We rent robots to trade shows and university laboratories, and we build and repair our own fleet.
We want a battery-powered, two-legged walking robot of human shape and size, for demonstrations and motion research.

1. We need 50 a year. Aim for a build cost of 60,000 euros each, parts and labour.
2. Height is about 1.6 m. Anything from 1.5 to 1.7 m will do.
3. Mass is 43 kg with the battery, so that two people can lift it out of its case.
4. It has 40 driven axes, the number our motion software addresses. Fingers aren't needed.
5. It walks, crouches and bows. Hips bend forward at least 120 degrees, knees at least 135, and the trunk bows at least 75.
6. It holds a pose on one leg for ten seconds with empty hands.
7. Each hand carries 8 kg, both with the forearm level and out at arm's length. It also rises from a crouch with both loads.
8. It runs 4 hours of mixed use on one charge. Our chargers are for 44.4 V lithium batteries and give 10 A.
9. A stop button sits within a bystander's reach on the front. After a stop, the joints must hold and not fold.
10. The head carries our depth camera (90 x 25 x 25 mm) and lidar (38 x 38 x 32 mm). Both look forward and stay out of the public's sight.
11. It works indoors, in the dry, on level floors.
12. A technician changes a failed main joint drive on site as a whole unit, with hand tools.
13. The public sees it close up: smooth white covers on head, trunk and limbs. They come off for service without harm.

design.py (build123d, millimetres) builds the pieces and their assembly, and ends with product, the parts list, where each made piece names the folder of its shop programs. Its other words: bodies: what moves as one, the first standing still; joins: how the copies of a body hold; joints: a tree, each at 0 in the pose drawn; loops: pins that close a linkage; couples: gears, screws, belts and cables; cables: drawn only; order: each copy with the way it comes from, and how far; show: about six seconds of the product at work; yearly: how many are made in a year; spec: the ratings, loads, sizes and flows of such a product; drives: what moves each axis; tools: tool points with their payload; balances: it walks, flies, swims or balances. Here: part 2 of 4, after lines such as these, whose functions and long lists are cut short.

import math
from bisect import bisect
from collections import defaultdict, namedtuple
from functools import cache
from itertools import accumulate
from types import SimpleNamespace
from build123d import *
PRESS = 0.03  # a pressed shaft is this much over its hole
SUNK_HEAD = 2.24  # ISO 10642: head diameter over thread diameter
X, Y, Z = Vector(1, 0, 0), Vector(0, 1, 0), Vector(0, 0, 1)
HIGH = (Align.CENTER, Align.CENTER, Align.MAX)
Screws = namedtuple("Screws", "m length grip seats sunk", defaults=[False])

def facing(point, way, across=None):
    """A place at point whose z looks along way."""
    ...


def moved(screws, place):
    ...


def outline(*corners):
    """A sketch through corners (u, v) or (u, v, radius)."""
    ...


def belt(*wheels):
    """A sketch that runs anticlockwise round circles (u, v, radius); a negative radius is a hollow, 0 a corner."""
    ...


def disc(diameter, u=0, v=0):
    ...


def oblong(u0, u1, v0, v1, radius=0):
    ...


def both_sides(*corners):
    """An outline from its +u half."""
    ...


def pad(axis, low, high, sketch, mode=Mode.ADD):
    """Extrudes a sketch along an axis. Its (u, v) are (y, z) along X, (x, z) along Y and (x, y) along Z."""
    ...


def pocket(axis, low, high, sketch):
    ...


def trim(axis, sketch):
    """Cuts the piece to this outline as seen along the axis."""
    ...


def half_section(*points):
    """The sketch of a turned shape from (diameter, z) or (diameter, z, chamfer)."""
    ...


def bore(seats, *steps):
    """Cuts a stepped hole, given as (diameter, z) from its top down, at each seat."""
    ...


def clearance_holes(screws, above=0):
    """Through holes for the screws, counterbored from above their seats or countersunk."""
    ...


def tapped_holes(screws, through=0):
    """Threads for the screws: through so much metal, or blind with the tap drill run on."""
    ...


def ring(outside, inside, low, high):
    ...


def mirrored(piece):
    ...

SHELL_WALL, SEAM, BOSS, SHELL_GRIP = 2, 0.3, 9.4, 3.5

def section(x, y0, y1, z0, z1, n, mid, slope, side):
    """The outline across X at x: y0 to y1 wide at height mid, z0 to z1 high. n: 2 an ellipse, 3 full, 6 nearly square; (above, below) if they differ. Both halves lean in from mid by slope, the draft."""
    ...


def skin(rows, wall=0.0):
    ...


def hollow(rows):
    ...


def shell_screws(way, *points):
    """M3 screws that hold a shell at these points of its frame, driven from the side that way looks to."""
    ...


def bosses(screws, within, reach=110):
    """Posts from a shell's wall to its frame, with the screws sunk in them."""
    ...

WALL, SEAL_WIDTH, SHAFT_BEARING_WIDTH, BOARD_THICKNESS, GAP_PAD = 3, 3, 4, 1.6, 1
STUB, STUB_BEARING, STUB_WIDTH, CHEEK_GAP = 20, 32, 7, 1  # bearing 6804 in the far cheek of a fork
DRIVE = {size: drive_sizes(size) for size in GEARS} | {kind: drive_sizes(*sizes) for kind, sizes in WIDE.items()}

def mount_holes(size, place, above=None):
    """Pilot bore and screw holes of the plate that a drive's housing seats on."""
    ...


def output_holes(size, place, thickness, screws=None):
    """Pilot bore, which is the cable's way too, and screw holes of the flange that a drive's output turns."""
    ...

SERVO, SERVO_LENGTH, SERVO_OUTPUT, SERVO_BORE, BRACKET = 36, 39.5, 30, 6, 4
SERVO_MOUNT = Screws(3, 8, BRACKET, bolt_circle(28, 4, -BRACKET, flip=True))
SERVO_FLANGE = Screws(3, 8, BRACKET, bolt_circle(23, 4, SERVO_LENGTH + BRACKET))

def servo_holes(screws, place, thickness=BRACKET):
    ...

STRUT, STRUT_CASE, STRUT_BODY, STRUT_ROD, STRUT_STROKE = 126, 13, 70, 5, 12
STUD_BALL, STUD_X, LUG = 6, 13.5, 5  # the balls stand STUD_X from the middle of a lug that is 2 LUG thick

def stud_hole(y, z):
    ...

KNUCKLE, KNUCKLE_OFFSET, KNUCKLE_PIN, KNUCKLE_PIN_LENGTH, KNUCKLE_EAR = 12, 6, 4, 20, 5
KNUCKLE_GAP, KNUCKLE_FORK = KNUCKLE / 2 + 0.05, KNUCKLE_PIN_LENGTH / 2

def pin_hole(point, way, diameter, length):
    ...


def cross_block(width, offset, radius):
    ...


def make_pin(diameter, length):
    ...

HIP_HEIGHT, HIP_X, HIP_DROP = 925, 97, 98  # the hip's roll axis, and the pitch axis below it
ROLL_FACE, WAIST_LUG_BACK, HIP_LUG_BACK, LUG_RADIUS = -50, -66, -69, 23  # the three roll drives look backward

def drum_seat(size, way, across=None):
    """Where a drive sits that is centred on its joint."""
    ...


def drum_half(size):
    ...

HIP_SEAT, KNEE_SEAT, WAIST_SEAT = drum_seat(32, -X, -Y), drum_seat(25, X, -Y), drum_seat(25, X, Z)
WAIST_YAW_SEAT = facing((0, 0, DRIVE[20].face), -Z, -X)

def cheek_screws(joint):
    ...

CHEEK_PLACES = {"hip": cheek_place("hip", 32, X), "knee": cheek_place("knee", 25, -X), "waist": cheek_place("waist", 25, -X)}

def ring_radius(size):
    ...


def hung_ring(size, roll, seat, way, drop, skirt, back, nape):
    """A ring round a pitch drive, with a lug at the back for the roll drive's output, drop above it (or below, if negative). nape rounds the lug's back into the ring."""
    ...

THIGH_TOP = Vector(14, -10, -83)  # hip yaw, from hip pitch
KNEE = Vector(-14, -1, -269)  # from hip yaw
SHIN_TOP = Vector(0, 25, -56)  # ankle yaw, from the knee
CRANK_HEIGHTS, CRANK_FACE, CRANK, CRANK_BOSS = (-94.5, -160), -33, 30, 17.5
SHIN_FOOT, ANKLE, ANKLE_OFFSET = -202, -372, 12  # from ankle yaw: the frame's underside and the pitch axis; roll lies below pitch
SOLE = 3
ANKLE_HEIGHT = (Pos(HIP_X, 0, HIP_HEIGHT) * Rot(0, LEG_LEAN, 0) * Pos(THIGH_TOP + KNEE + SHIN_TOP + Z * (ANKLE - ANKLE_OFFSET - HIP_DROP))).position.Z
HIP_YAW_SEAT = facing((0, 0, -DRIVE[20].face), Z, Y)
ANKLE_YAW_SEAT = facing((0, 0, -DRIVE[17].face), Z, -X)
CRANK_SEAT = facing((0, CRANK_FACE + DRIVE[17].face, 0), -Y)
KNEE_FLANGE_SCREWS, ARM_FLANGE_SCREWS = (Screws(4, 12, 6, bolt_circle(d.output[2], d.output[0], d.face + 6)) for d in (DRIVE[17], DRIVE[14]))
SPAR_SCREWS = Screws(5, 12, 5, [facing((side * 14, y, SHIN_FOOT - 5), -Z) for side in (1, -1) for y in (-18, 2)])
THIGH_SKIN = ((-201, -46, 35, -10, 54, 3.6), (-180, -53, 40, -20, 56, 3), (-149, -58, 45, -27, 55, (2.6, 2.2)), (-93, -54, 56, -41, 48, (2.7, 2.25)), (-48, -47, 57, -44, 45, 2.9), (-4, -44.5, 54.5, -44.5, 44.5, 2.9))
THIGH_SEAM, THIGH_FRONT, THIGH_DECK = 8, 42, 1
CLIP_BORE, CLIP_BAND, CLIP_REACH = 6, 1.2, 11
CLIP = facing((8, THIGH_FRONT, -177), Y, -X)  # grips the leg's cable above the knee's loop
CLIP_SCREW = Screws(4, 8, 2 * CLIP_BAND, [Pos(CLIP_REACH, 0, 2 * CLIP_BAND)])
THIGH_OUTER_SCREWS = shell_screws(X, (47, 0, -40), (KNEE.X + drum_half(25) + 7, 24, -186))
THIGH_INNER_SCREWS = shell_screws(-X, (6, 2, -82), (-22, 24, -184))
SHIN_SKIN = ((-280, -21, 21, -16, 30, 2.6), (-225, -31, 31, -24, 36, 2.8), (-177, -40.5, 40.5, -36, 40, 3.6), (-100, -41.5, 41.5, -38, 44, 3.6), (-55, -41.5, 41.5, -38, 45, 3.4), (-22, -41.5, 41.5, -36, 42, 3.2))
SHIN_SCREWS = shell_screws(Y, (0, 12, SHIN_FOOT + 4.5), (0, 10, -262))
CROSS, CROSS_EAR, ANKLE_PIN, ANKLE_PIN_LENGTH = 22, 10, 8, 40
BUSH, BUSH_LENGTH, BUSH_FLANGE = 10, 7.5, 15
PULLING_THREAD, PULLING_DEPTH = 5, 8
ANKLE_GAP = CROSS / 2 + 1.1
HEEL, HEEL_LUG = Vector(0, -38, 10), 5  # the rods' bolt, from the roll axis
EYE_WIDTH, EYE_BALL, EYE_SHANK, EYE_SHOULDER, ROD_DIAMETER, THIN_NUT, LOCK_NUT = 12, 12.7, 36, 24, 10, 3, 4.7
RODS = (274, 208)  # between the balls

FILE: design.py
ROD_THREAD = Screws(6, EYE_SHANK - EYE_SHOULDER - THIN_NUT + 2, 0, [])
SHOULDER_HOLE, SHOULDER_THREAD, HEEL_SHOULDER, CRANK_SHOULDER, WASHER = 6.02, 9.5, 35, 20, 1.6  # the balls sit on shoulder screws ISO 7379, 6 with M5
CRANK_SCREW = Pos(0, CRANK, DRIVE[17].face + CRANK_BOSS + EYE_WIDTH)
TOE, BALL_OF_FOOT = 172, 104


@cache
def make_hip_ring_right():
    return hung_ring(32, "20W", HIP_SEAT, -1, HIP_DROP, -10, HIP_LUG_BACK, ((HIP_LUG_BACK + 20, 36, 20),))


@cache
def make_hip_ring_left():
    return mirrored(make_hip_ring_right())


@cache
def make_hip_fork_right():
    inner, top, low = drum_half(32), -61, THIGH_TOP.Z + THIGH_DECK + 1
    with BuildPart() as fork:
        pad("Y", -45, 45, outline((-inner, 40), (-inner - 9, 40), (-inner - 9, -66, 18), (-16, low, 14), (inner + CHEEK_GAP, low), (inner + CHEEK_GAP, top), (-inner, top, 5.2)))
        trim("X", belt((0, 0, 39), (THIGH_TOP.Y - 24, low + 3.5, 3.5), (THIGH_TOP.Y + 24, low + 3.5, 3.5)))
        pad("Z", THIGH_TOP.Z, low + 4, disc(2 * LUG_RADIUS, THIGH_TOP.X, THIGH_TOP.Y))
        output_holes(32, HIP_SEAT, 9)
        output_holes(20, Pos(THIGH_TOP) * HIP_YAW_SEAT, top - THIGH_TOP.Z)
        tapped_holes(moved(cheek_screws("hip"), CHEEK_PLACES["hip"]))
    return fork.part


@cache
def make_hip_fork_left():
    return mirrored(make_hip_fork_right())


@cache
def make_thigh_spar_right():
    """From the hip yaw drive's seat, round that drive, to the knee's output cheek."""
    seat, cheek, far, under = HIP_YAW_SEAT.position.Z, KNEE.X + drum_half(25), KNEE.X - drum_half(25) - CHEEK_GAP, KNEE.Z + 52.5
    wing, rib, yaw = 33.5, 28.5, DRIVE["20W"]
    with BuildPart() as spar:
        pad("Y", -40, 50, outline((38, -1), (47, -1), (47, -75, 40), (cheek + 7, -170, 40), (cheek + 7, KNEE.Z - 31), (cheek, KNEE.Z - 31), (cheek, under, 5.2), (far, under), (far, -202.5), (-22, -202.5, 8),
                                  (-22, -172, 30), (6, -95, 30), (6, -71, 6), (38, -71, 5.2)))
        for window in (((14, -78, 5.2), (40, -78, 5.2), (34, -112, 5.2), (8, -112, 5.2)), ((5, -118, 5.2), (32.5, -118, 5.2), (22, -172, 5.2), (-15, -172, 5.2)), ((-13, -182, 5.2), (18, -182, 5.2), (18, -209, 5.2), (-13, -209, 5.2))):
            pocket("Y", -40, 50, outline(*window))
        trim("X", belt((-wing, -1, 0), (-wing, -24, 0), (-62, -196, -60), (KNEE.Y, KNEE.Z, 30), (THIGH_FRONT - 40, -200, 40), (THIGH_FRONT - 40, -168, 40), (64, -68, -40), (wing, -24, 0), (wing, -1, 0)))
        pad("X", 33.5, 38, both_sides((wing, -1), (wing, -24), (rib, -39), (rib, seat, 8.2)))  # two ribs brace the seat
        pad("Z", seat, THIGH_DECK, belt((0, 0, yaw.seat_radius), (31, -wing, 0), (47, -wing, 0), (47, wing, 0), (31, wing, 0)))
        pocket("X", 38, 47, oblong(-17, 17, seat - 20, seat, 5.2))  # for the drive's flange, and its way in
        pocket("Z", seat, THIGH_DECK, oblong(-45, -40, -20, 20))  # a flat, past which the mill reaches down between the ribs
        for side in (1, -1):
            pocket("Z", -73, THIGH_DECK, outline((47, side * 24.5), (48, side * 35), (36, side * 35)))
        mount_holes("20W", HIP_YAW_SEAT, THIGH_DECK - seat)
        output_holes(25, Pos(KNEE) * KNEE_SEAT, 7)
        tapped_holes(moved(cheek_screws("knee"), Pos(KNEE) * CHEEK_PLACES["knee"]))
        tapped_holes(moved(CLIP_SCREW, CLIP))
        for screws in (THIGH_OUTER_SCREWS, THIGH_INNER_SCREWS):
            tapped_holes(screws, 9)
    return spar.part


@cache
def make_cable_clip():
    """Nylon P-clip, drawn closed. It lies on z = 0 and the cable runs along y."""
    outer = CLIP_BORE / 2 + CLIP_BAND
    with BuildPart() as clip:
        pad("Y", -5, 5, disc(2 * outer, 0, outer))
        pad("Z", 0, 2 * CLIP_BAND, outline((0, -5), (CLIP_REACH + 5, -5, 4), (CLIP_REACH + 5, 5, 4), (0, 5)))
        pocket("Y", -5, 5, disc(CLIP_BORE, 0, outer))
        clearance_holes(CLIP_SCREW)
    return clip.part


@cache
def make_thigh_spar_left():
    return mirrored(make_thigh_spar_right())


def thigh_shell(side, screws):
    with BuildPart() as shell:
        hollow(THIGH_SKIN)
        pocket("X", *sorted((THIGH_SEAM + side * SEAM / 2, -side * 100)), oblong(-100, 100, -300, 100))
        pocket("X", -100, 100, outline((-40, -172), (20, -197.5, 30), (80, -197.5), (80, -220), (-40, -220)))
        bosses(screws, skin(THIGH_SKIN, SHELL_WALL / 2))
    return shell.part


@cache
def make_thigh_outer_shell_right():
    return thigh_shell(1, THIGH_OUTER_SCREWS)


@cache
def make_thigh_inner_shell_right():
    return thigh_shell(-1, THIGH_INNER_SCREWS)


@cache
def make_thigh_outer_shell_left():
    return mirrored(make_thigh_outer_shell_right())


@cache
def make_thigh_inner_shell_left():
    return mirrored(make_thigh_inner_shell_right())


@cache
def make_knee_ring_right():
    """The ring round the knee drive, with the flange for the ankle yaw drive's output under it."""
    skirt, front, y, low, radius = -19, drum_half(25) - 1, SHIN_TOP.Y, SHIN_TOP.Z, ring_radius(25)
    with BuildPart() as knee:
        pad("X", skirt, front, belt((0, 0, radius), (y - 20.5, low + 6, 6), (y + 20.5, low + 6, 6)))
        pocket("X", skirt, KNEE_SEAT.position.X, disc(DRIVE[25].outside + 0.6))
        pocket("X", skirt, 17, oblong(y - 23.2, y + 23.2, low + KNEE_FLANGE_SCREWS.grip, -12, 5.2))  # for the screws' heads; an angled driver turns them in the empty ring
        mount_holes(25, KNEE_SEAT)
        output_holes(17, Pos(SHIN_TOP) * ANKLE_YAW_SEAT, KNEE_FLANGE_SCREWS.grip, KNEE_FLANGE_SCREWS)
    return knee.part


@cache
def make_knee_ring_left():
    return mirrored(make_knee_ring_right())


@cache
def make_shin_frame():
    """Holds the ankle yaw drive at the top and the two crank drives, one over the other."""
    inside, outside, seat, back, front = 32.5, 36, ANKLE_YAW_SEAT.position.Z, CRANK_FACE + 1, 12
    upper, lower = CRANK_HEIGHTS
    crown, crown_inside, crown_depth, shoulder, radius = 45, 40.4, 23, upper + 32, DRIVE["17W"].seat_radius
    with BuildPart() as frame:
        pad("X", -crown, crown, outline((-crown_depth, -1), (-crown_depth, -44, 14), (back, shoulder), (back, SHIN_FOOT), (front, SHIN_FOOT), (front, -24, 8.2), (crown_depth, -9), (crown_depth, -1)))
        trim("Y", both_sides((crown, -1, 4), (crown, -22, 30), (outside, shoulder - 8, 30), (outside, lower - 17, 30), (21, SHIN_FOOT)))
        pad("Z", seat, -1, belt((0, 0, radius), (-38, crown_depth, 0), (-38, -crown_depth, 0), (0, 0, radius), (38, -crown_depth, 0), (38, crown_depth, 0)))
        pocket("Y", CRANK_SEAT.position.Y, 40, belt((0, lower, inside), (inside - 5.2, shoulder, 5.2), (5.2 - inside, shoulder, 5.2)))
        pocket("Y", -40, 40, both_sides((inside, shoulder, 5.2), (crown_inside, -22, 30), (crown_inside, seat, 5.2)))
        pocket("X", -outside, outside, oblong(-18, 4, lower + 16, upper - 16, 8))
        mount_holes("17W", ANKLE_YAW_SEAT)
        for z in CRANK_HEIGHTS:
            mount_holes(17, Pos(0, 0, z) * CRANK_SEAT)
        tapped_holes(SPAR_SCREWS)
        tapped_holes(SHIN_SCREWS._replace(seats=SHIN_SCREWS.seats[:1]))
    return frame.part


@cache
def make_shin_spar():
    """Drawn in the shin frame's coordinates."""
    under, fork, crotch = SHIN_FOOT - SPAR_SCREWS.grip, ANKLE_PIN_LENGTH / 2, ANKLE + 28
    with BuildPart() as spar:
        pad("X", -fork, fork, belt((0, ANKLE, CROSS_EAR), (CROSS_EAR, under, 0), (-25, under, 0), (-70, -290, -60)))
        trim("Y", both_sides((9, under), (9, crotch + 20, 12), (fork, crotch + 4, 10), (fork, ANKLE - 11), (ANKLE_GAP, ANKLE - 11), (ANKLE_GAP, crotch, 5.2)))
        pad("Z", under, SHIN_FOOT, oblong(-21, 21, -25, CROSS_EAR, 5))
        pocket("X", -fork, fork, belt((-6, -223, 9), (-2.5, -250, 6)))
        pocket("X", -fork, fork, belt((0, -280, 4), (0, -312, 4)))
        pin_hole((0, 0, ANKLE), X, ANKLE_PIN - 0.02, fork)
        clearance_holes(SPAR_SCREWS)
        tapped_holes(SHIN_SCREWS._replace(seats=SHIN_SCREWS.seats[1:]))
    return spar.part


@cache
def make_shin_shell():
    with BuildPart() as shell:
        hollow(SHIN_SKIN)
        trim("X", outline((12.5, -24, 10), (12.5, -278, 8), (60, -278), (60, -24)))
        bosses(SHIN_SCREWS, skin(SHIN_SKIN, SHELL_WALL / 2))
    return shell.part


@cache
def make_ankle_cross():
    with BuildPart() as cross:
        cross_block(CROSS, ANKLE_OFFSET, 8)
        pin_hole((0, 0, 0), X, BUSH, CROSS)
        pin_hole((0, 0, -ANKLE_OFFSET), Y, BUSH, CROSS)
    return cross.part


@cache
def make_ankle_pin():
    """Its thread pulls it out of the foot's blind hole"""
    with BuildPart() as pin:
        add(make_pin(ANKLE_PIN, ANKLE_PIN_LENGTH))
        bore([facing((0, 0, 0), -Z)], (PULLING_THREAD, 0), (PULLING_THREAD, -PULLING_DEPTH))
    return pin.part


@cache
def make_ankle_bush():
    with BuildPart() as bush:
        revolve(half_section((ANKLE_PIN + 0.04, 1), (BUSH_FLANGE, 1), (BUSH_FLANGE, 0), (BUSH + PRESS, 0), (BUSH + PRESS, 1 - BUSH_LENGTH), (ANKLE_PIN + 0.04, 1 - BUSH_LENGTH)), Axis.Z)
    return bush.part


def toe_outline():
    return both_sides((34, BALL_OF_FOOT), (38, 135, 60), (26, TOE, 22))


@cache
def make_foot():
    """The origin is on the roll axis. The arch runs down to a heel pad, so that it stands on a flat sole"""
    floor, deck, lug = SOLE - ANKLE_HEIGHT, -10, ANKLE_PIN_LENGTH / 2
    with BuildPart() as foot:
        pad("X", -40, 40, outline((-34, deck), (-34, floor), (-10, floor), (-2, -22, 10), (40, -22, 60), (BALL_OF_FOOT, floor), (TOE, floor), (TOE, floor + 5), (34, 2, 10), (lug + 4, 2), (lug + 4, deck, 3.2)))
        trim("Z", both_sides((15, -34, 8), (22, 30, 60), (34, BALL_OF_FOOT), (38, 135, 60), (26, TOE, 22)))
        pad("X", -8, 8, outline((ANKLE_GAP, deck - 2), (ANKLE_GAP, 8, 2), (lug + 9, 8, 3), (lug + 9, deck - 2)))
        pad("X", -8, 8, belt((HEEL.Y, HEEL.Z, 7), (-34, deck, 0), (-ANKLE_GAP, deck, 0), (-ANKLE_GAP - 2, 6, 2)))
        for side in (1, -1):
            pocket("Z", deck, 20, oblong(side * HEEL_LUG, side * 30, -60, -lug - 2, 3.2))
        pocket("Z", floor, 10, both_sides((9, 46, 6), (20, BALL_OF_FOOT - 6, 8)))
        bore([facing((0, 0, 0), -Y)], (ANKLE_PIN - 0.02, 50), (ANKLE_PIN - 0.02, -lug - 3))
        pin_hole(HEEL, X, SHOULDER_HOLE, HEEL_LUG)
    return foot.part


@cache
def make_toe_pad():
    with BuildPart() as sole:
        pad("Z", 0, SOLE, toe_outline())
    return sole.part


@cache
def make_heel_pad():
    with BuildPart() as sole:
        pad("Z", 0, SOLE, oblong(-15, 15, -34, -10, 8))
    return sole.part


@cache
def make_ankle_crank():
    """Drawn in its drive's coordinates."""
    face, floor = DRIVE[17].face, -CRANK_SHOULDER - 0.5
    with BuildPart() as crank:
        pad("Z", face, face + 5, belt((0, 0, 20), (0, CRANK, 7)))
        pad("Z", face + 5, face + CRANK_BOSS, disc(14, 0, CRANK))
        output_holes(17, Location(), 5)
        bore([CRANK_SCREW], (SHOULDER_HOLE, -EYE_WIDTH), (SHOULDER_HOLE, floor), (SHOULDER_HOLE - 0.22, floor), (SHOULDER_HOLE - 0.22, floor - 0.6), (5, floor - 0.6), (5, -EYE_WIDTH - CRANK_BOSS))
    return crank.part


def ankle_rod(length):
    low, high = EYE_SHOULDER + THIN_NUT, length - EYE_SHOULDER - THIN_NUT
    with BuildPart() as rod:
        revolve(half_section((0, low), (ROD_DIAMETER, low, 0.5), (ROD_DIAMETER, high, 0.5), (0, high)), Axis.Z)
        tapped_holes(ROD_THREAD._replace(seats=[Pos(0, 0, high), facing((0, 0, low), -Z)]))
    return rod.part


@cache
def make_ankle_rod_long():
    return ankle_rod(RODS[0])


@cache
def make_ankle_rod_short():
    return ankle_rod(RODS[1])


@cache
def make_rod_end():
    """ISO 12240-4, M6, male. The eye looks along x, the shank along +z."""
    with BuildPart() as end:
        pad("X", -3.375, 3.375, disc(18))
        pad("Z", 7, EYE_SHANK, disc(6))
        add(Solid.make_sphere(EYE_BALL / 2 + 0.03), mode=Mode.SUBTRACT)
    return end.part


@cache
def make_rod_end_ball():
    """With collars for a wide tilt. The bore runs along z."""
    with BuildPart() as ball:
        Sphere(EYE_BALL / 2)
        Box(EYE_BALL, EYE_BALL, EYE_WIDTH - 2, mode=Mode.INTERSECT)
        Cylinder(4, EYE_WIDTH)
        Hole(3.02)
    return ball.part


def nut(m, flats, height, collar=0):
    with BuildPart() as part:
        with BuildSketch():
            RegularPolygon(flats / 2, 6, major_radius=False)
            Circle(m / 2, mode=Mode.SUBTRACT)
        extrude(amount=height)
        if collar:
            revolve(half_section((m, height), (flats - 0.5, height), (flats - 0.5, height + collar, 0.55), (m, height + collar)), Axis.Z)
    return part.part


@cache
def make_shoulder_screw(length):
    with BuildPart() as screw:
        revolve(half_section((0, -length - SHOULDER_THREAD), (5, -length - SHOULDER_THREAD), (5, -length), (6, -length), (6, 0), (10, 0), (10, 4.5, 0.4), (0, 4.5)), Axis.Z)
        with BuildSketch(Plane.XY.offset(4.5)):
            RegularPolygon(1.5, 6, major_radius=False)
        extrude(amount=-2.5, mode=Mode.SUBTRACT)
    return screw.part


@cache
def make_washer():
    return ring(12, 6.4, 0, WASHER)


@cache
def make_thin_nut():
    return nut(6, 10, THIN_NUT)


@cache
def make_lock_nut():
    return nut(5, 8, LOCK_NUT, 1.5)


# ---------------------------------------------------------------- chest (z = 0 is the waist yaw drive's output face)
BASE_TOP, BASE_BACK, BASE_FRONT, FRAME_HALF = 9, -60, 88, 104
WEB_BACK, WEB_FRONT, RIB_BACK, FRAME_TOP, BRIDGE = -14, -6, -38, 194, 6
PACK_X, PACK_Y, PACK_FLOOR, PACK_CORNER = (39, 105), (-4, 84), DRIVE[20].face, 14  # two packs of six cells
SHRUG = Vector(34, WEB_BACK, 92)
SHRUG_SEAT = facing((0, -DRIVE[17].face, 0), Y, Z)
BASE_SCREWS = Screws(4, 12, 4, [facing((side * x, y, BASE_TOP - 4), -Z) for side in (1, -1) for x, y in ((47, -10), (74, -10), (99.5, -10), (99.5, -28))])
BRIDGE_SCREWS = Screws(4, 16, BRIDGE, [Pos(x, -10, FRAME_TOP + BRIDGE) for x in (-26, -18, 18, 26)])
NECK = Vector(0, -28, 256)  # the neck's pitch axis
NECK_LEVER = 34
NECK_POST_SCREWS = Screws(5, 12, 3, [facing((0, WEB_BACK + 3, z), Y) for z in (150, 164, 178)])
SPACER, POWER_BOARD = 5, (72, 124, 128)  # width, height, height of its middle
POWER_BOARD_HOLES = [(side * x, z) for side in (1, -1) for x, z in ((11, 72), (31, 118), (31, 182))]
POWER_BOARD_SCREWS = Screws(3, 12, SPACER + BOARD_THICKNESS, [facing((x, WEB_FRONT + SPACER + BOARD_THICKNESS, z), Y) for x, z in POWER_BOARD_HOLES])
# where the leads plug into the power board: x, z and the plug's height
POWER_PLUGS = {"right leg": (-23.5, 84, 11), "left leg": (23.5, 84, 11), "waist": (23.5, 96, 11), "neck": (-23.5, 96, 11), "right arm": (23.5, 108, 11), "left arm": (-23.5, 108, 11),
               "battery minus": (26, 134, 16), "battery plus": (18.8, 134, 16), "contactor in": (-18.8, 134, 16), "contactor out": (-26, 134, 16),
               "stop button": (21, 168, 7), "contactor coil": (21, 177, 7), "computer": (-21, 177, 7), "enable": (7, 182, 7), "data": (-24, 72, 5),
               "main switch": (7, 171, 7), "charger": (-23.5, 146, 11)}
COMPUTER, COMPUTER_Y = (70, 26, 104), 50
COMPUTER_BACK = COMPUTER_Y - COMPUTER[1] / 2
COMPUTER_SCREWS = Screws(3, 8, 3, [Pos(x, COMPUTER_Y + y, FRAME_TOP + 3) for x, y in ((-28, -7), (28, -7), (0, 3))])
CONTACTOR, GYRO = Vector(0, 62, BASE_TOP), Vector(-66, -36, BASE_TOP)
MAIN_SWITCH, CHARGE_SOCKET, PANEL_HOLE, PANEL_BODY = Vector(54, -40, 1), Vector(79, -34, 1), 16, 24  # under the back of the chest
FOAM = 2  # 3 mm, as squeezed
UNIT_SCREWS = Screws(3, 8, 3, [facing((0, y, -3), -Z) for y in (-12, 12)])  # under contactor and inertial unit
CHEST_SKIN = ((-28, -108, 108, -70, 95, 4.6), (-4, -115, 115, -77, 100, 5), (30, -116, 116, -78, 100, 5), (160, -116, 116, -78, 100, 5), (194, -115.5, 115.5, -78, 99, 5), (210, -107, 107, -76, 91, 4.6),
              (226, -90, 90, -72, 72, 3.4), (244, -64, 64, -70, 42, 2.6))
CHEST_FRONT, CHEST_SIDE = 100, 42
CHEST_SCREWS = shell_screws(Y, (-26, BASE_FRONT, 5), (26, BASE_FRONT, 5), (-26, 78, FRAME_TOP + 3), (26, 78, FRAME_TOP + 3))
YOKE_SCREWS = shell_screws(Z, (-76, 36, FRAME_TOP + BRIDGE), (76, 36, FRAME_TOP + BRIDGE))
BACK_SKIN = ((-22, -103, 103, -60, 40, 5), (0, -110, 110, -65, 40, 5.5), (18, -111, 111, -68, 40, 5.5), (60, -111, 111, -78, 40, 5.5), (122, -111, 111, -77, 40, 5.5))
BACK_SCREWS = shell_screws(-Y, (-42, BASE_BACK, 5), (42, BASE_BACK, 5), (-99.5, RIB_BACK, 50), (99.5, RIB_BACK, 50))
BUTTON_Z, BUTTON, BUTTON_NECK, WINDOW_RING, WINDOW_BAR, WINDOW = 128, 40, 22, 62, 20, 2


def some(screws, part):
    return screws._replace(seats=screws.seats[part])


def pack_outline(side, play=0):
    (x0, x1), (y0, y1) = PACK_X, PACK_Y
    return outline(*((side * x, y, r + play) for x, y, r in ((x0 - play, y0 - play, 5), (x1 + play, y0 - play, 5), (x1 + play, y1 + play, PACK_CORNER), (x0 - play, y1 + play, 5))))


@cache
def make_chest_base():
    """Seat of the waist yaw drive and tray of the battery, notched for the waist's lug in a backward bend"""
    with BuildPart() as base:
        pad("Z", 1, BASE_TOP, both_sides((25, -38.5, 8), (28, BASE_BACK, 4), (88, BASE_BACK, 30), (FRAME_HALF + 3, -36, 20), (107.5, 0, 20), (107.5, BASE_FRONT, 22)))
        pocket("Z", PACK_FLOOR, BASE_TOP, disc(DRIVE[20].outside + 0.8))
        for side in (1, -1):
            pocket("Z", PACK_FLOOR, BASE_TOP, pack_outline(side, 0.3))
            pocket("Z", 1, PACK_FLOOR, oblong(side * 52, side * 94, 10, 72, 10))
            pocket("Z", 1, BASE_TOP, oblong(side * 18, side * 36, 37, 74, 8))  # air comes in here, and the cables of waist and legs go out
        mount_holes(20, WAIST_YAW_SEAT)
        for place in (MAIN_SWITCH, CHARGE_SOCKET):
            pocket("Z", 1, BASE_TOP, disc(PANEL_HOLE + 0.2, place.X, place.Y))
        clearance_holes(BASE_SCREWS, 4)
        for place in (CONTACTOR, GYRO):
            clearance_holes(moved(UNIT_SCREWS, Pos(place)), 5)
        tapped_holes(some(CHEST_SCREWS, slice(2)))
        tapped_holes(some(BACK_SCREWS, slice(2)))
    return base.part


@cache
def make_chest_frame():
    """Carries both shrug drives' outputs, the neck post and the power board"""
    with BuildPart() as frame:
        pad("Y", WEB_BACK, WEB_FRONT, both_sides((36, FRAME_TOP, 3), (42, 170, 8), (FRAME_HALF, 150, 16), (FRAME_HALF, BASE_TOP), (39, BASE_TOP), (39, 66, 12)))
        for side in (1, -1):
            pad("X", *sorted((side * (FRAME_HALF - 9), side * FRAME_HALF)), outline((WEB_BACK, BASE_TOP), (WEB_BACK, 116), (RIB_BACK, 86, 20), (RIB_BACK, BASE_TOP)))
            # a stop, on whose slope the lowered girdle link rests
            pad("Y", WEB_BACK - 8, WEB_BACK, outline(*((side * x, z) for x, z in ((91.1, 104), (FRAME_HALF, 104), (FRAME_HALF, 124), (99.45, 124), (91.1, 112)))))
            pocket("Y", WEB_BACK, WEB_FRONT, oblong(side * 52, side * 88, 28, 66, 8))
            pocket("Y", WEB_BACK, WEB_FRONT, oblong(side * 62, side * 88, 76, 142, 8))
            output_holes(17, Pos(side * SHRUG.X, SHRUG.Y, SHRUG.Z) * SHRUG_SEAT, WEB_FRONT - WEB_BACK)
            pocket("Y", WEB_BACK, WEB_FRONT, oblong(side * 13, side * 29, 132, 168, 7))
        clearance_holes(NECK_POST_SCREWS, 5)
        tapped_holes(POWER_BOARD_SCREWS, WEB_FRONT - WEB_BACK)
        for screws in (BASE_SCREWS, BRIDGE_SCREWS, some(BACK_SCREWS, slice(2, 4))):
            tapped_holes(screws)
    return frame.part


@cache
def make_battery_bridge():
    """Clamps both packs into their tray and carries the computer"""
    with BuildPart() as bridge:
        pad("Z", FRAME_TOP, FRAME_TOP + BRIDGE, both_sides((38, WEB_BACK, 4), (44, 12, 12), (86, 24, 8), (86, 50, 8), (38, 78, 8)))
        pocket("Z", FRAME_TOP, FRAME_TOP + BRIDGE, oblong(-32, 32, 0, 35, 8))  # the cables of arms, neck and head come up here
        clearance_holes(BRIDGE_SCREWS)
        clearance_holes(COMPUTER_SCREWS, 3)
        tapped_holes(some(CHEST_SCREWS, slice(2, 4)))
        tapped_holes(YOKE_SCREWS, BRIDGE)
    return bridge.part


@cache
def make_battery_pack():
    with BuildPart() as pack:
        pad("Z", (PACK_FLOOR + FOAM - FRAME_TOP) / 2, (FRAME_TOP - FOAM - PACK_FLOOR) / 2, pack_outline(1))
    return pack.part


@cache
def make_battery_pad():
    with BuildPart() as foam:
        pad("Z", -FOAM, 0, oblong(-12.5, 12.5, -15, 15))
    return foam.part


def panel_unit(*face):
    """For a 16 mm panel hole; the panel's face is z = 0."""
    with BuildPart() as unit:
        revolve(half_section(*face, (19, 2, 0.6), (19, 0), (PANEL_HOLE, 0), (PANEL_HOLE, -14), (PANEL_HOLE - 2, -14), (PANEL_HOLE - 2, -PANEL_BODY), (0, -PANEL_BODY)), Axis.Z)
    return unit.part


@cache
def make_main_switch():
    return panel_unit((0, 3), (12, 3, 0.5), (12, 2))


@cache
def make_charge_socket():
    return panel_unit((0, -7), (12, -7), (12, 2))


@cache
def make_panel_nut():
    return nut(PANEL_HOLE, 19, 3)


@cache
def make_power_board():
    width, height, middle = POWER_BOARD
    with BuildPart() as board:
        with BuildSketch():
            RectangleRounded(width, height, 3)
            with Locations(*((x, z - middle) for x, z in POWER_BOARD_HOLES)):
                Circle(1.6, mode=Mode.SUBTRACT)
        extrude(amount=BOARD_THICKNESS)
    return board.part


@cache
def make_computer():
    width, depth, height = COMPUTER
    with BuildPart() as computer:
        pad("Z", FRAME_TOP - height, FRAME_TOP, oblong(-width / 2, width / 2, COMPUTER_Y - depth / 2, COMPUTER_Y + depth / 2, 2))
        with Locations((0, COMPUTER_Y + depth / 2, FRAME_TOP - 12)):
            with GridLocations(6, 0, 10, 1):
                Box(3, 14, height, align=HIGH, mode=Mode.SUBTRACT)  # cooling fins
        bore(COMPUTER_SCREWS.seats, (3, -3), (3, -9))
    return computer.part


@cache
def make_contactor():
    with BuildPart() as contactor:
        pad("Z", 0, 34, oblong(-17, 17, -19, 19, 6))
        for x in (-8, 8):
            pad("Z", 34, 40, disc(8, x, 0))
        bore(UNIT_SCREWS.seats, (3, -3), (3, -9))
    return contactor.part


@cache
def make_inertial_unit():
    with BuildPart() as unit:
        pad("Z", 0, 14, oblong(-15, 15, -18, 18, 3))
        bore(UNIT_SCREWS.seats, (3, -3), (3, -9))
    return unit.part


def chest_plate(gap=0):
    return both_sides((0, 220 + gap, 140), (125, 166 + gap, 30), (125, 36, 60), (108, -9, 30))


def window_outline(play=0):
    bar = WINDOW_BAR / 2 + play
    return belt((0, BUTTON_Z, WINDOW_RING / 2 + play), (-bar - 6, BUTTON_Z - 35, play - 6), (0, 12, bar), (bar + 6, BUTTON_Z - 35, play - 6))


@cache
def make_chest_shell():
    floor = CHEST_FRONT - WINDOW
    with BuildPart() as shell:
        hollow(CHEST_SKIN)
        trim("Y", chest_plate())
        pocket("Y", -100, CHEST_SIDE, oblong(-200, 200, -100, 300))
        pad("Y", floor - 2, floor + 1, window_outline(3))
        pocket("Y", floor, CHEST_FRONT + 5, window_outline(0.2))
        pocket("Y", floor - 5, floor, disc(BUTTON_NECK + 0.4, 0, BUTTON_Z))
        bosses(CHEST_SCREWS, skin(CHEST_SKIN, SHELL_WALL / 2))
    return shell.part


@cache
def make_chest_window():
    """Smoked inlay round the stop button."""
    with BuildPart() as window:
        pad("Z", 0, WINDOW, window_outline())
        pocket("Z", 0, WINDOW, disc(BUTTON_NECK + 0.4, 0, BUTTON_Z))
    return window.part


@cache
def make_stop_button():
    """For a 22 mm panel hole; the panel's face is z = 0."""
    with BuildPart() as button:
        revolve(half_section((0, 7), (BUTTON, 7, 2), (BUTTON, 2.5), (28, 2.5), (28, 0), (BUTTON_NECK, 0), (BUTTON_NECK, -14), (BUTTON_NECK - 2, -14), (BUTTON_NECK - 2, -34), (0, -34)), Axis.Z)
    return button.part


@cache
def make_button_nut():
    return ring(29, BUTTON_NECK, -4, 0)


@cache
def make_chest_yoke():
    with BuildPart() as yoke:
        hollow(CHEST_SKIN)
        pocket("Y", CHEST_SIDE - 1, 200, chest_plate(1))
        trim("X", outline((2, 178, 6), (CHEST_SIDE - 1, 160), (150, 160), (150, 242), (2, 242)))
        bosses(YOKE_SCREWS, skin(CHEST_SKIN, SHELL_WALL / 2), 40)
    return yoke.part


@cache
def make_back_shell():
    with BuildPart() as shell:
        hollow(BACK_SKIN)
        trim("X", outline((-100, -20), (-30, -20, 14), (-30, 120, 10), (-100, 120)))
        pocket("Y", -100, 0, both_sides((44, -24), (24, 7, 10)))  # the straight hem is arched here, for the waist's lug in a backward bend
        bosses(BACK_SCREWS, skin(BACK_SKIN, SHELL_WALL / 2), 60)
    return shell.part


# ---------------------------------------------------------------- shoulders and arms (drawn for the right side)
REACH = Vector(36, -36, 85)  # the reach drive's output, from the shrug axis
SHOULDER = Vector(50, 0, 39.5)  # the pitch drive's output, from there
SHOULDER_ROLL_X, ARM_TOP, ELBOW, FOREARM_TOP, WRIST = 41, -96, -144, -45, -153  # each from the axis or output before it
ARM_BACK, ARM_OUT, ELBOW_BENT = -6, 23.5, 3
REACH_SEAT = facing((0, 0, -DRIVE[14].face), Z, -Y)
SHOULDER_PITCH_SEAT = facing((-DRIVE[17].face, 0, 0), X, Y)
SHOULDER_ROLL_SEAT = drum_seat(17, -Y)
TWIST_SEAT = facing((0, 0, DRIVE[14].face), -Z, -Y)
ELBOW_FACE = 23
ELBOW_SEAT = facing((ELBOW_FACE - DRIVE[17].face, 0, 0), X, -Y)
FOREARM_SEAT = facing((0, 0, SERVO_LENGTH), -Z)
WRIST_LEVER, STRUT_Y, HAND_DECK, HAND_BALL, HAND_CENTRE = 14, -12, -6, 42, -12
ARM_SKIN = ((-146, -34, 35, -39, 33, 3), (-110, -38, 38, -42, 35, 3.2), (-70, -39, 39, -43, 35, 3.6), (-30, -39, 39, -43, 35, 3.6), (16, -39, 39, -41, 34, 3.4))
ARM_SCREWS = shell_screws(X, (33, -8, -44), (33, -8, -72))
FOREARM_SKIN = ((-78, -24, 24, -25, 13, 3.2), (-50, -28, 28, -28, 19, 2.8), (-15, -32, 32, -31, 28, 2.3), (15, -32, 32, -31, 31, 2.1), (38, -28, 28, -28, 28, 2))
FOREARM_SCREWS = shell_screws(X, (LUG, 1.5, -28), (LUG, 1.5, -62))
BLADE_SKIN = ((30, 5, 72, -66, 6, 2.6), (58, 1, 75, -71, 10, 2.8), (90, 0, 78, -77, 10, 3), (124, 4, 90, -81, 0, 3.4), (156, 14, 92, -74, 0, 3.4))
BLADE_SCREWS = shell_screws(X, (REACH.X + 32, -31, 71), (REACH.X + 32, -20, 62))
HAND_SCREW = Screws(4, 12, 6, [facing((0, 0, HAND_DECK - 7 - 6), -Z)])


@cache
def make_girdle_link_right():
    """A ring for the shrug drive, and two slanting walls up to the seat of the reach drive."""
    x, y, seat, top = REACH.X, REACH.Y, REACH.Z + REACH_SEAT.position.Z, REACH.Z - 1
    ring_face, plate = SHRUG_SEAT.position.Y, -8.2
    with BuildPart() as link:
        pad("X", x - 32, x + 32, outline((plate, 40, 5.2), (plate, 34), (-1, 34), (-1, top), (y - 4, top), (y - 4, seat - 8, 8)))
        pad("Z", seat, top, belt((x, y, 27), (x + 32, y - 4, 0), (x + 32, plate, 0), (x - 32, plate, 0), (x - 32, y - 4, 0)))
        pocket("Y", y - 30, plate, oblong(x - 28, x + 28, 20, seat, 7.2))
        pocket("Z", seat - 8, seat, disc(DRIVE[14].outside + 1, x, y))
        pad("Y", plate, -1, belt((0, 0, 32), (30, -8, 6), (x + 26, 38, 6), (x + 32, top, 0), (x - 32, top, 0), (x - 62, 66, -30), (-18, 26, 6)))
        pocket("Y", plate, ring_face, disc(DRIVE[17].outside + 0.8))
        pocket("Y", plate, ring_face, outline((-40, 40), (-40, -40), (50, -40), (50, -16)))
        mount_holes(17, SHRUG_SEAT)
        mount_holes(14, Pos(REACH) * REACH_SEAT)
        tapped_holes(BLADE_SCREWS, 4)
    return link.part


@cache
def make_girdle_link_left():
    return mirrored(make_girdle_link_right())


@cache
def make_shoulder_blade_right():
    """Covers the reach drive from behind."""
    with BuildPart() as blade:
        hollow(BLADE_SKIN)
        trim("Y", outline((-2, 40), (82, 40), (82, 82), (64, 82, 6), (61, 154, 8), (42, 154, 12), (-2, 56)))
        trim("X", outline((-100, 30), (-48, 30), (-15, 60, 6), (-15, 82, 4), (-52, 82, 12), (-66, 160), (-100, 160)))
        pocket("X", -10, REACH.X, oblong(-49, 0, 0, 200))
        bosses(BLADE_SCREWS, skin(BLADE_SKIN, SHELL_WALL / 2), 20)
    return blade.part


@cache
def make_shoulder_blade_left():
    return mirrored(make_shoulder_blade_right())


@cache
def make_shoulder_mount():
    """Stands on the reach drive and cradles the shoulder pitch drive."""
    seat = SHOULDER.X + SHOULDER_PITCH_SEAT.position.X
    with BuildPart() as mount:
        pad("X", -20, seat, outline((-22, 0, 3), (22, 0, 3), (24, 22), (-24, 22)))
        trim("Y", outline((-20, 0), (seat, 0), (seat, 17), (14, 17, 20), (-8, 6.5, 10), (-20, 6.5)))
        trim("Z", belt((0, 0, 19), (seat, -24, 0), (seat, 24, 0)))
        pocket("X", -20, seat, disc(DRIVE[17].outside + 1, 0, SHOULDER.Z))
        pad("X", seat, SHOULDER.X - 1, belt((0, SHOULDER.Z, 32), (-19, 3, 3), (19, 3, 3)))
        output_holes(14, REACH_SEAT, 12)
        mount_holes(17, Pos(SHOULDER) * SHOULDER_PITCH_SEAT)
    return mount.part


@cache
def make_shoulder_bracket():
    """Turned by the pitch drive; cradles the roll drive."""
    seat = SHOULDER_ROLL_SEAT.position.Y
    with BuildPart() as bracket:
        pad("Y", seat, 21, oblong(0, 15, -21, 21))
        trim("X", belt((0, 0, 21), (seat, 21, 0), (seat, -21, 0)))
        pocket("Y", seat, 21, disc(DRIVE[17].outside + 1, SHOULDER_ROLL_X, 0))
        pad("Y", seat - DRIVE[17].plate, seat, belt((SHOULDER_ROLL_X, 0, 32), (0, 21, 0), (0, -21, 0)))
        output_holes(17, SHOULDER_PITCH_SEAT, 15)
        mount_holes(17, Pos(SHOULDER_ROLL_X, 0, 0) * SHOULDER_ROLL_SEAT)
    return bracket.part


@cache
def make_arm_bracket():
    """Turned by the roll drive; two ribs run down to the seat of the twist drive."""
    face, seat, low = -drum_half(17), ARM_TOP + TWIST_SEAT.position.Z, ARM_TOP + 1
    with BuildPart() as bracket:
        pad("Y", face - 7, face, belt((0, 0, 31), (-33, -40, 0), (-33, low, 0), (33, low, 0), (33, -40, 0)))
        pad("X", -33, 33, outline((face, -40), (face, low), (10, low), (10, -76, 6), (-2, -40, 6)))
        pocket("Y", face, 20, oblong(-28, 28, seat, -20, 7.2))
        pocket("Z", seat, seat + 8, disc(DRIVE[14].outside + 1))
        pad("Z", low, seat, belt((0, 0, 27), (-33, 10, 0), (-33, face, 0), (33, face, 0), (33, 10, 0)))
        trim("Z", both_sides((33, face - 7, 12), (33, 40)))
        pocket("Y", face - 7, face, oblong(-14, 14, -74, -34, 8))
        output_holes(17, SHOULDER_ROLL_SEAT, 7)
        mount_holes(14, Pos(0, 0, ARM_TOP) * TWIST_SEAT)
        for turn in (Location(), Pos(0, 2 * ARM_SCREWS.seats[0].position.Y, 0) * Rot(0, 0, 180)):
            tapped_holes(moved(ARM_SCREWS, turn), 5)
    return bracket.part


@cache
def make_arm_shell_right():
    with BuildPart() as shell:
        hollow(ARM_SKIN)
        trim("Y", outline((-24, -144, 6), (60, -144), (60, 14), (30, 14), (26, -22, 14), (-24, -44, 14)))
        trim("X", outline((-60, -150), (60, -150), (60, -70), (16, 2, 22), (-28, 2, 22), (-60, -50)))
        bosses(ARM_SCREWS, skin(ARM_SKIN, SHELL_WALL / 2), 30)
    return shell.part


@cache
def make_arm_shell_left():
    return mirrored(make_arm_shell_right())


@cache
def make_upper_arm():
    """A channel from the twist drive's output to the seat of the elbow drive."""
    seat, outer, end = ELBOW_SEAT.position.X, ELBOW_FACE - 1, ELBOW + 42
    with BuildPart() as arm:
        pad("X", -20, outer, belt((0, ELBOW, 32), (35, ELBOW + 40, -20), (19, -60, 0), (21, 0, 0), (-21, 0, 0), (-19, -60, 0), (-35, ELBOW + 40, -20)))
        trim("Y", outline((outer, 0, 4), (-20, 0, 4), (-20, end, 10), (seat, end), (seat, ELBOW - 33), (outer, ELBOW - 33)))
        pocket("X", -20, seat, both_sides((17.8, -ARM_FLANGE_SCREWS.grip, 5.2), (15.5, -58), (12, end + 4), (12, end - 1)))
        for z in (-50, -82):
            pocket("Y", -25, 25, oblong(-12, 9, z - 11, z + 11, 5.2))
        output_holes(14, TWIST_SEAT, ARM_FLANGE_SCREWS.grip, ARM_FLANGE_SCREWS)
        mount_holes(17, Pos(0, 0, ELBOW) * ELBOW_SEAT)
    return arm.part


@cache
def make_elbow_bracket():
    top = FOREARM_TOP + BRACKET
    with BuildPart() as bracket:
        pad("X", ELBOW_FACE, ELBOW_FACE + 6.5, belt((0, 0, 21), (-12, top, 0), (-12, FOREARM_TOP, 0), (12, FOREARM_TOP, 0), (12, top, 0)))
        pad("Z", FOREARM_TOP, top, belt((0, 0, SERVO / 2), (ELBOW_FACE, -12, 0), (ELBOW_FACE, 12, 0)))
        output_holes(17, ELBOW_SEAT, 6.5)
        servo_holes(SERVO_MOUNT, Pos(0, 0, FOREARM_TOP - SERVO_LENGTH) * FOREARM_SEAT)
    return bracket.part


def knuckle_fork(z, up):
    """The outline, seen along y, of a fork whose pin lies at z and whose stem runs up (or down)."""
    return [(u, z + up * v, *r) for u, v, *r in ((LUG, 24, 6), (KNUCKLE_FORK, 15, 6), (KNUCKLE_FORK, -6), (KNUCKLE_GAP, -6), (KNUCKLE_GAP, 11, 3.2))]


@cache
def make_forearm_spar():
    stud = WRIST + STRUT
    with BuildPart() as spar:
        pad("X", -KNUCKLE_FORK, KNUCKLE_FORK, belt((0, WRIST, KNUCKLE_EAR), (6, -80, 0), (6, -BRACKET, 0), (-10, -BRACKET, 0), (-10, -14, 0), (STRUT_Y, stud, 4.5), (-18, -52, -12), (-6, -80, 0)))
        trim("Y", both_sides((LUG, -BRACKET), *knuckle_fork(WRIST, 1)))
        pad("Z", -BRACKET, 0, disc(SERVO_OUTPUT))
        clearance_holes(moved(SERVO_FLANGE, FOREARM_SEAT))
        bore([Location()], (SERVO_BORE + 0.6, 0), (SERVO_BORE + 0.6, -10))
        pocket("X", -LUG, LUG, belt((0, -9, 3.4), (0, -15, 3.4)))  # the cable leaves the servo's bore here
        pin_hole((0, 0, WRIST), X, KNUCKLE_PIN - 0.02, KNUCKLE_FORK)
        stud_hole(STRUT_Y, stud)
        tapped_holes(FOREARM_SCREWS, 2 * LUG)
    return spar.part


@cache
def make_forearm_shell_right():
    """The half on the +x side of either forearm."""
    with BuildPart() as shell:
        hollow(FOREARM_SKIN)
        pocket("X", -100, SEAM / 2, oblong(-100, 100, -100, 100))
        pocket("X", 0, 50, outline((6, 39), (33, 30), (33, 39)))  # for the upper arm, with the elbow fully bent
        bosses(FOREARM_SCREWS, skin(FOREARM_SKIN, SHELL_WALL / 2), 40)
    return shell.part


@cache
def make_forearm_shell_left():
    return mirrored(make_forearm_shell_right())


@cache
def make_hand_base():
    """The origin is on the wrist's roll axis"""
    low = HAND_DECK - 7
    with BuildPart() as base:
        pad("X", -LUG, LUG, outline((KNUCKLE_FORK, low, 2), (KNUCKLE_FORK, 4, 1.5), (KNUCKLE_GAP, 4), (KNUCKLE_GAP, HAND_DECK, 1.6), (-KNUCKLE_GAP, HAND_DECK, 1.6), (-KNUCKLE_GAP, 4), (-WRIST_LEVER + 2, KNUCKLE_OFFSET + 4, 3),
                                    (-WRIST_LEVER - 4, KNUCKLE_OFFSET + 4, 3), (-WRIST_LEVER - 4, -3, 3), (-KNUCKLE_FORK, low, 2)))
        pin_hole((0, 0, 0), Y, KNUCKLE_PIN - 0.02, 20)
        stud_hole(-WRIST_LEVER, KNUCKLE_OFFSET)
        tapped_holes(HAND_SCREW, 7)
    return base.part


@cache
def make_hand_ball():
    with BuildPart() as ball:
        with Locations((0, 0, HAND_CENTRE)):
            Sphere(HAND_BALL / 2)
        pocket("Z", -1.5, 20, disc(HAND_BALL + 2))
        pocket("Z", HAND_DECK, 0, disc(26))
        pocket("X", -LUG - 0.2, LUG + 0.2, outline((KNUCKLE_FORK + 0.3, HAND_DECK - 7), (KNUCKLE_FORK + 0.3, 0), (-24, 0), (-KNUCKLE_FORK - 0.6, HAND_DECK - 7)))
        clearance_holes(HAND_SCREW, 20)
    return ball.part

# ---------------------------------------------------------------- neck and head
NECK_DECK, HEAD_PITCH, HEAD_ROLL, HEAD_FACE = 14, 27, 40, 21.5  # each from the axis or output before it
NECK_PLATE = 6
NECK_YAW_SEAT, HEAD_PITCH_SEAT, HEAD_ROLL_SEAT = Pos(0, 0, -SERVO_LENGTH), facing((-SERVO_LENGTH / 2, 0, 0), X), facing((0, HEAD_FACE - SERVO_LENGTH, 0), Y)
NECK_SKIN = ((-12, -60, 60, -52, 66, 2.2), (2, -54, 54, -49, 58, 2.2), (15, -44, 44, -44, 46, 2.1), (28, -38, 38, -39, 38, 2), (50, -36.5, 36.5, -37, 36.5, 2), (90, -37, 37, -39, 37, 2.2), (130, -38, 38, -42, 37, 2.4))
NECK_SCREWS = shell_screws(Z, (0, -28.5, NECK_DECK), (0, 28.5, NECK_DECK))
HEAD_PLANE = Pos(0, 20, 38) * Rot(27, 0, 0) * Plane((0, 0, 0), x_dir=Y, z_dir=Z).location  # x is square to the visor's seam
HEAD_HALF_WIDTH, HEAD_CROWN, HEAD_CHIN, HEAD_WIDEST, VISOR_DEPTH, SKULL_DEPTH = 72, 106, -108, 10, 82, 63
VISOR_DRIFT, SKULL_DRIFT, SEAM_GAP = -30, 20, 0.1
VISOR_SCREWS = Screws(3, 8, SHELL_GRIP, [facing((-8.5, side * (HEAD_HALF_WIDTH - 1), HEAD_WIDEST), Y * side) for side in (1, -1)], True)  # at the temples
HEAD_SCREWS = shell_screws(-Y, (-44, HEAD_FACE, 62), (44, HEAD_FACE, 62), (0, HEAD_FACE, 108))
CAMERA_Z, LIDAR_Z, SENSOR_Y = 42, 82, HEAD_FACE + BRACKET
CAMERA_SCREWS = Screws(3, 8, BRACKET, [facing((x, -BRACKET, 0), -Y) for x in (-22.5, 22.5)])
LIDAR_SCREWS = Screws(3, 8, BRACKET, [facing((x, -BRACKET, 0), -Y) for x in (-12, 12)])


@cache
def make_neck_post():
    """Drawn from the neck's pitch axis."""
    front, stud = WEB_BACK - NECK.Y, -STRUT
    with BuildPart() as post:
        pad("X", -KNUCKLE_FORK, KNUCKLE_FORK, belt((0, 0, KNUCKLE_EAR), (-18, -100, -12), (-NECK_LEVER, stud, 4.5), (0, -114, 0), (front, -114, 0), (front, -50, 0), (25, -26, -20)))
        trim("Y", both_sides((LUG, stud - 6), *knuckle_fork(0, -1)))
        pin_hole((0, 0, 0), X, KNUCKLE_PIN - 0.02, KNUCKLE_FORK)
        stud_hole(-NECK_LEVER, stud)
        tapped_holes(moved(NECK_POST_SCREWS, Pos(-NECK)))
    return post.part


@cache
def make_neck_base():
    """The origin is on the neck's roll axis."""
    under, back = NECK_DECK - NECK_PLATE, -NECK_LEVER - 4.5
    with BuildPart() as base:
        pad("Z", under, NECK_DECK, belt((0, 0, SERVO / 2), (0, 28.5, LUG), (0, 0, SERVO / 2), (-LUG, back + 4, 0), (LUG, back + 4, 0)))
        for side in (1, -1):
            pad("Y", *sorted((side * KNUCKLE_GAP, side * KNUCKLE_FORK)), oblong(-LUG, LUG, -4.5, under))
        pad("X", -LUG, LUG, belt((-NECK_LEVER, -KNUCKLE_OFFSET, 4.5), (-22, under, 0), (back + 4, under, 0)))
        servo_holes(SERVO_MOUNT, Pos(0, 0, NECK_DECK), NECK_PLATE)
        pin_hole((0, 0, 0), Y, KNUCKLE_PIN - 0.02, KNUCKLE_FORK)
        stud_hole(-NECK_LEVER, -KNUCKLE_OFFSET)
        tapped_holes(some(NECK_SCREWS, slice(1)))
        tapped_holes(some(NECK_SCREWS, slice(1, 2)), NECK_PLATE)
    return base.part


@cache
def make_neck_shell():
    with BuildPart() as shell:
        hollow(NECK_SKIN)
        pocket("X", -50, 50, outline((-50, 134), (50, 72), (50, 140)))
        for side in (1, -1):
            pocket("X", *sorted((side * 24, side * 70)), belt((-14, -22, 26), (-36, -18, 16)))  # the shoulder rises under this arch
            add(skin(NECK_SKIN, SHELL_WALL / 2) & Solid.make_box(14, 30, SHELL_GRIP, Plane((-7, side * 40.4 - 15, NECK_DECK))))
        clearance_holes(NECK_SCREWS)
    return shell.part


@cache
def make_neck_bracket():
    face = SERVO_LENGTH / 2
    with BuildPart() as bracket:
        pad("Z", 0, NECK_PLATE, belt((0, 0, SERVO_OUTPUT / 2 + 1), (face, -12, 0), (face, 12, 0)))
        pad("X", face, face + NECK_PLATE, belt((0, HEAD_PITCH, SERVO_OUTPUT / 2 + 1), (-12, NECK_PLATE, 0), (-12, 0, 0), (12, 0, 0), (12, NECK_PLATE, 0)))
        servo_holes(SERVO_FLANGE, NECK_YAW_SEAT, NECK_PLATE)
        servo_holes(SERVO_FLANGE, Pos(0, 0, HEAD_PITCH) * HEAD_PITCH_SEAT, NECK_PLATE)
    return bracket.part


@cache
def make_head_bracket():
    side, back = -SERVO_LENGTH / 2, HEAD_FACE - SERVO_LENGTH
    with BuildPart() as bracket:
        pad("X", side - BRACKET, side, belt((0, 0, SERVO / 2), (back + 6, HEAD_ROLL + 12, 0), (back - BRACKET, HEAD_ROLL + 12, 0), (back - BRACKET, HEAD_ROLL - SERVO / 2, 0)))
        pad("Y", back - BRACKET, back, belt((0, HEAD_ROLL, SERVO / 2), (side, HEAD_ROLL + 12, 0), (side, HEAD_ROLL - SERVO / 2, 0)))
        servo_holes(SERVO_MOUNT, HEAD_PITCH_SEAT)
        servo_holes(SERVO_MOUNT, Pos(0, 0, HEAD_ROLL) * HEAD_ROLL_SEAT)
    return bracket.part


@cache
def make_head_frame():
    with BuildPart() as frame:
        pad("Y", HEAD_FACE, SENSOR_Y, belt((0, 0, SERVO_OUTPUT / 2 + 1), (44, 62, 6), (0, 108, 6), (-44, 62, 6)))
        pocket("Y", HEAD_FACE, SENSOR_Y, belt((0, 28, 6), (16, 62, 6), (-16, 62, 6)))
        servo_holes(SERVO_FLANGE, HEAD_ROLL_SEAT)
        clearance_holes(moved(CAMERA_SCREWS, Pos(0, SENSOR_Y, CAMERA_Z)))
        clearance_holes(moved(LIDAR_SCREWS, Pos(0, SENSOR_Y, LIDAR_Z)))
        tapped_holes(HEAD_SCREWS, BRACKET)
    return frame.part


@cache
def make_depth_camera():
    with BuildPart() as camera:
        pad("Y", 0, 25, oblong(-45, 45, -12.5, 12.5, 12))
        for x in (-32, -10, 18, 32):
            pocket("Y", 24, 25, disc(9, x, 0))
        bore(CAMERA_SCREWS.seats, (3, -BRACKET), (3, -9))
    return camera.part


@cache
def make_lidar():
    with BuildPart() as lidar:
        pad("Y", 0, 38, oblong(-19, 19, -10, 8, 3))
        pad("Z", 8, 22, disc(34, 0, 19))
        bore(LIDAR_SCREWS.seats, (3, -BRACKET), (3, -9))
    return lidar.part


@cache
def dome(depth, drift, wall=0):
    """Half of the head, from the seam out to depth; its middle drifts toward the crown, or toward the chin if drift is negative, as it closes."""
    sections = []
    for degrees in (0, 12, 24, 36, 48, 58, 68, 76, 83, 88):
        out, size = math.sin(math.radians(degrees)), math.cos(math.radians(degrees))
        shift, half = drift * out ** 2, (HEAD_HALF_WIDTH - wall) * size
        low, high, mid = ((z - HEAD_WIDEST) * size + HEAD_WIDEST + shift for z in (HEAD_CHIN + wall, HEAD_CROWN - wall, HEAD_WIDEST))
        sections.append(section((depth - math.copysign(wall, depth)) * out, -half, half, low, high, (2.2, 2.1), mid, 0, 0))
    return Solid.make_loft(sections)


@cache
def make_visor():
    with BuildPart() as visor:
        add(dome(VISOR_DEPTH, VISOR_DRIFT))
        add(dome(VISOR_DEPTH, VISOR_DRIFT, SHELL_WALL), mode=Mode.SUBTRACT)
    return visor.part


@cache
def make_visor_ring():
    """Bonded into the visor. Its lip pilots in the head shell, and its two ears take the screws"""
    rim = lambda x, wall: section(x, wall - HEAD_HALF_WIDTH, HEAD_HALF_WIDTH - wall, HEAD_CHIN + wall, HEAD_CROWN - wall, (2.2, 2.1), HEAD_WIDEST, 0, 0)
    ear = HEAD_HALF_WIDTH - 1 - SHELL_GRIP
    with BuildPart() as band:
        add(Solid.make_loft([rim(-3, SHELL_WALL + 0.5), rim(-0.2, SHELL_WALL + 0.25), rim(0.4, SHELL_WALL + 0.08), rim(4, SHELL_WALL + 0.48)], ruled=True))
        add(Solid.extrude(Face(rim(-4, SHELL_WALL + 2.6)), X * 10), mode=Mode.SUBTRACT)
        for side in (1, -1):
            pad("Z", HEAD_WIDEST - 5, HEAD_WIDEST + 5, outline(*((x, side * y) for x, y in ((-13.5, ear), (-13.5, ear - 5), (3.5, ear - 3), (3.5, ear + 1.2), (-2.8, ear + 1.2), (-2.8, ear)))))
        bore(VISOR_SCREWS.seats, (4, -SHELL_GRIP), (4, -10))
    return band.part


@cache
def make_insert():
    return ring(4, 3, -4, 0)


@cache
def make_head_shell():
    with BuildPart() as shell:
        add(HEAD_PLANE * dome(-SKULL_DEPTH, SKULL_DRIFT))
        add(HEAD_PLANE * dome(-SKULL_DEPTH, SKULL_DRIFT, SHELL_WALL), mode=Mode.SUBTRACT)
        pocket("Z", -100, 16, oblong(-44, 44, -52, 46, 42))  # for the neck
        for seat in HEAD_SCREWS.seats:
            add((HEAD_PLANE * dome(-SKULL_DEPTH, SKULL_DRIFT, SHELL_WALL / 2)).fuse(HEAD_PLANE * dome(VISOR_DEPTH, VISOR_DRIFT, 5)) & (seat * Solid.make_cylinder(BOSS / 2, 110, Plane.XY.offset(-SHELL_GRIP))))
        clearance_holes(HEAD_SCREWS, 110)
        temples = moved(VISOR_SCREWS, HEAD_PLANE)
        for seat in temples.seats:
            add(HEAD_PLANE * dome(-SKULL_DEPTH, SKULL_DRIFT, SHELL_WALL / 2) & (seat * Solid.make_cylinder(BOSS / 2, 6, Plane.XY.offset(-SHELL_GRIP))))
        clearance_holes(temples)
        bore(temples.seats, (SUNK_HEAD * 3, 3), (SUNK_HEAD * 3, 0))
    return shell.part


# ---------------------------------------------------------------- how the copies are placed and listed
PLACES, BODIES, PIECES = defaultdict(list), defaultdict(list), {}
JOINS, JOINTS, COUPLES, LOOPS, DRIVES, CABLES = [], [], [], [], [], []
FLIP = {"X": Rot(0, 0, 0), "Y": Rot(0, 0, 180), "Z": Rot(0, 180, 0)}  # turns a piece that is symmetric across this axis into its mirror image


def made(name, material, finish, **more):
    PIECES[name] = {"folder": name.lower().replace(" ", "_"), "material": material, "finish": finish, **more}


def bought(name, what, material, finish, grams, **more):
    PIECES[name] = {"bought": what, "material": material, "finish": finish, "grams": grams, **more}


def rounded_list(vector):
    return [round(v, 4) + 0 for v in vector]
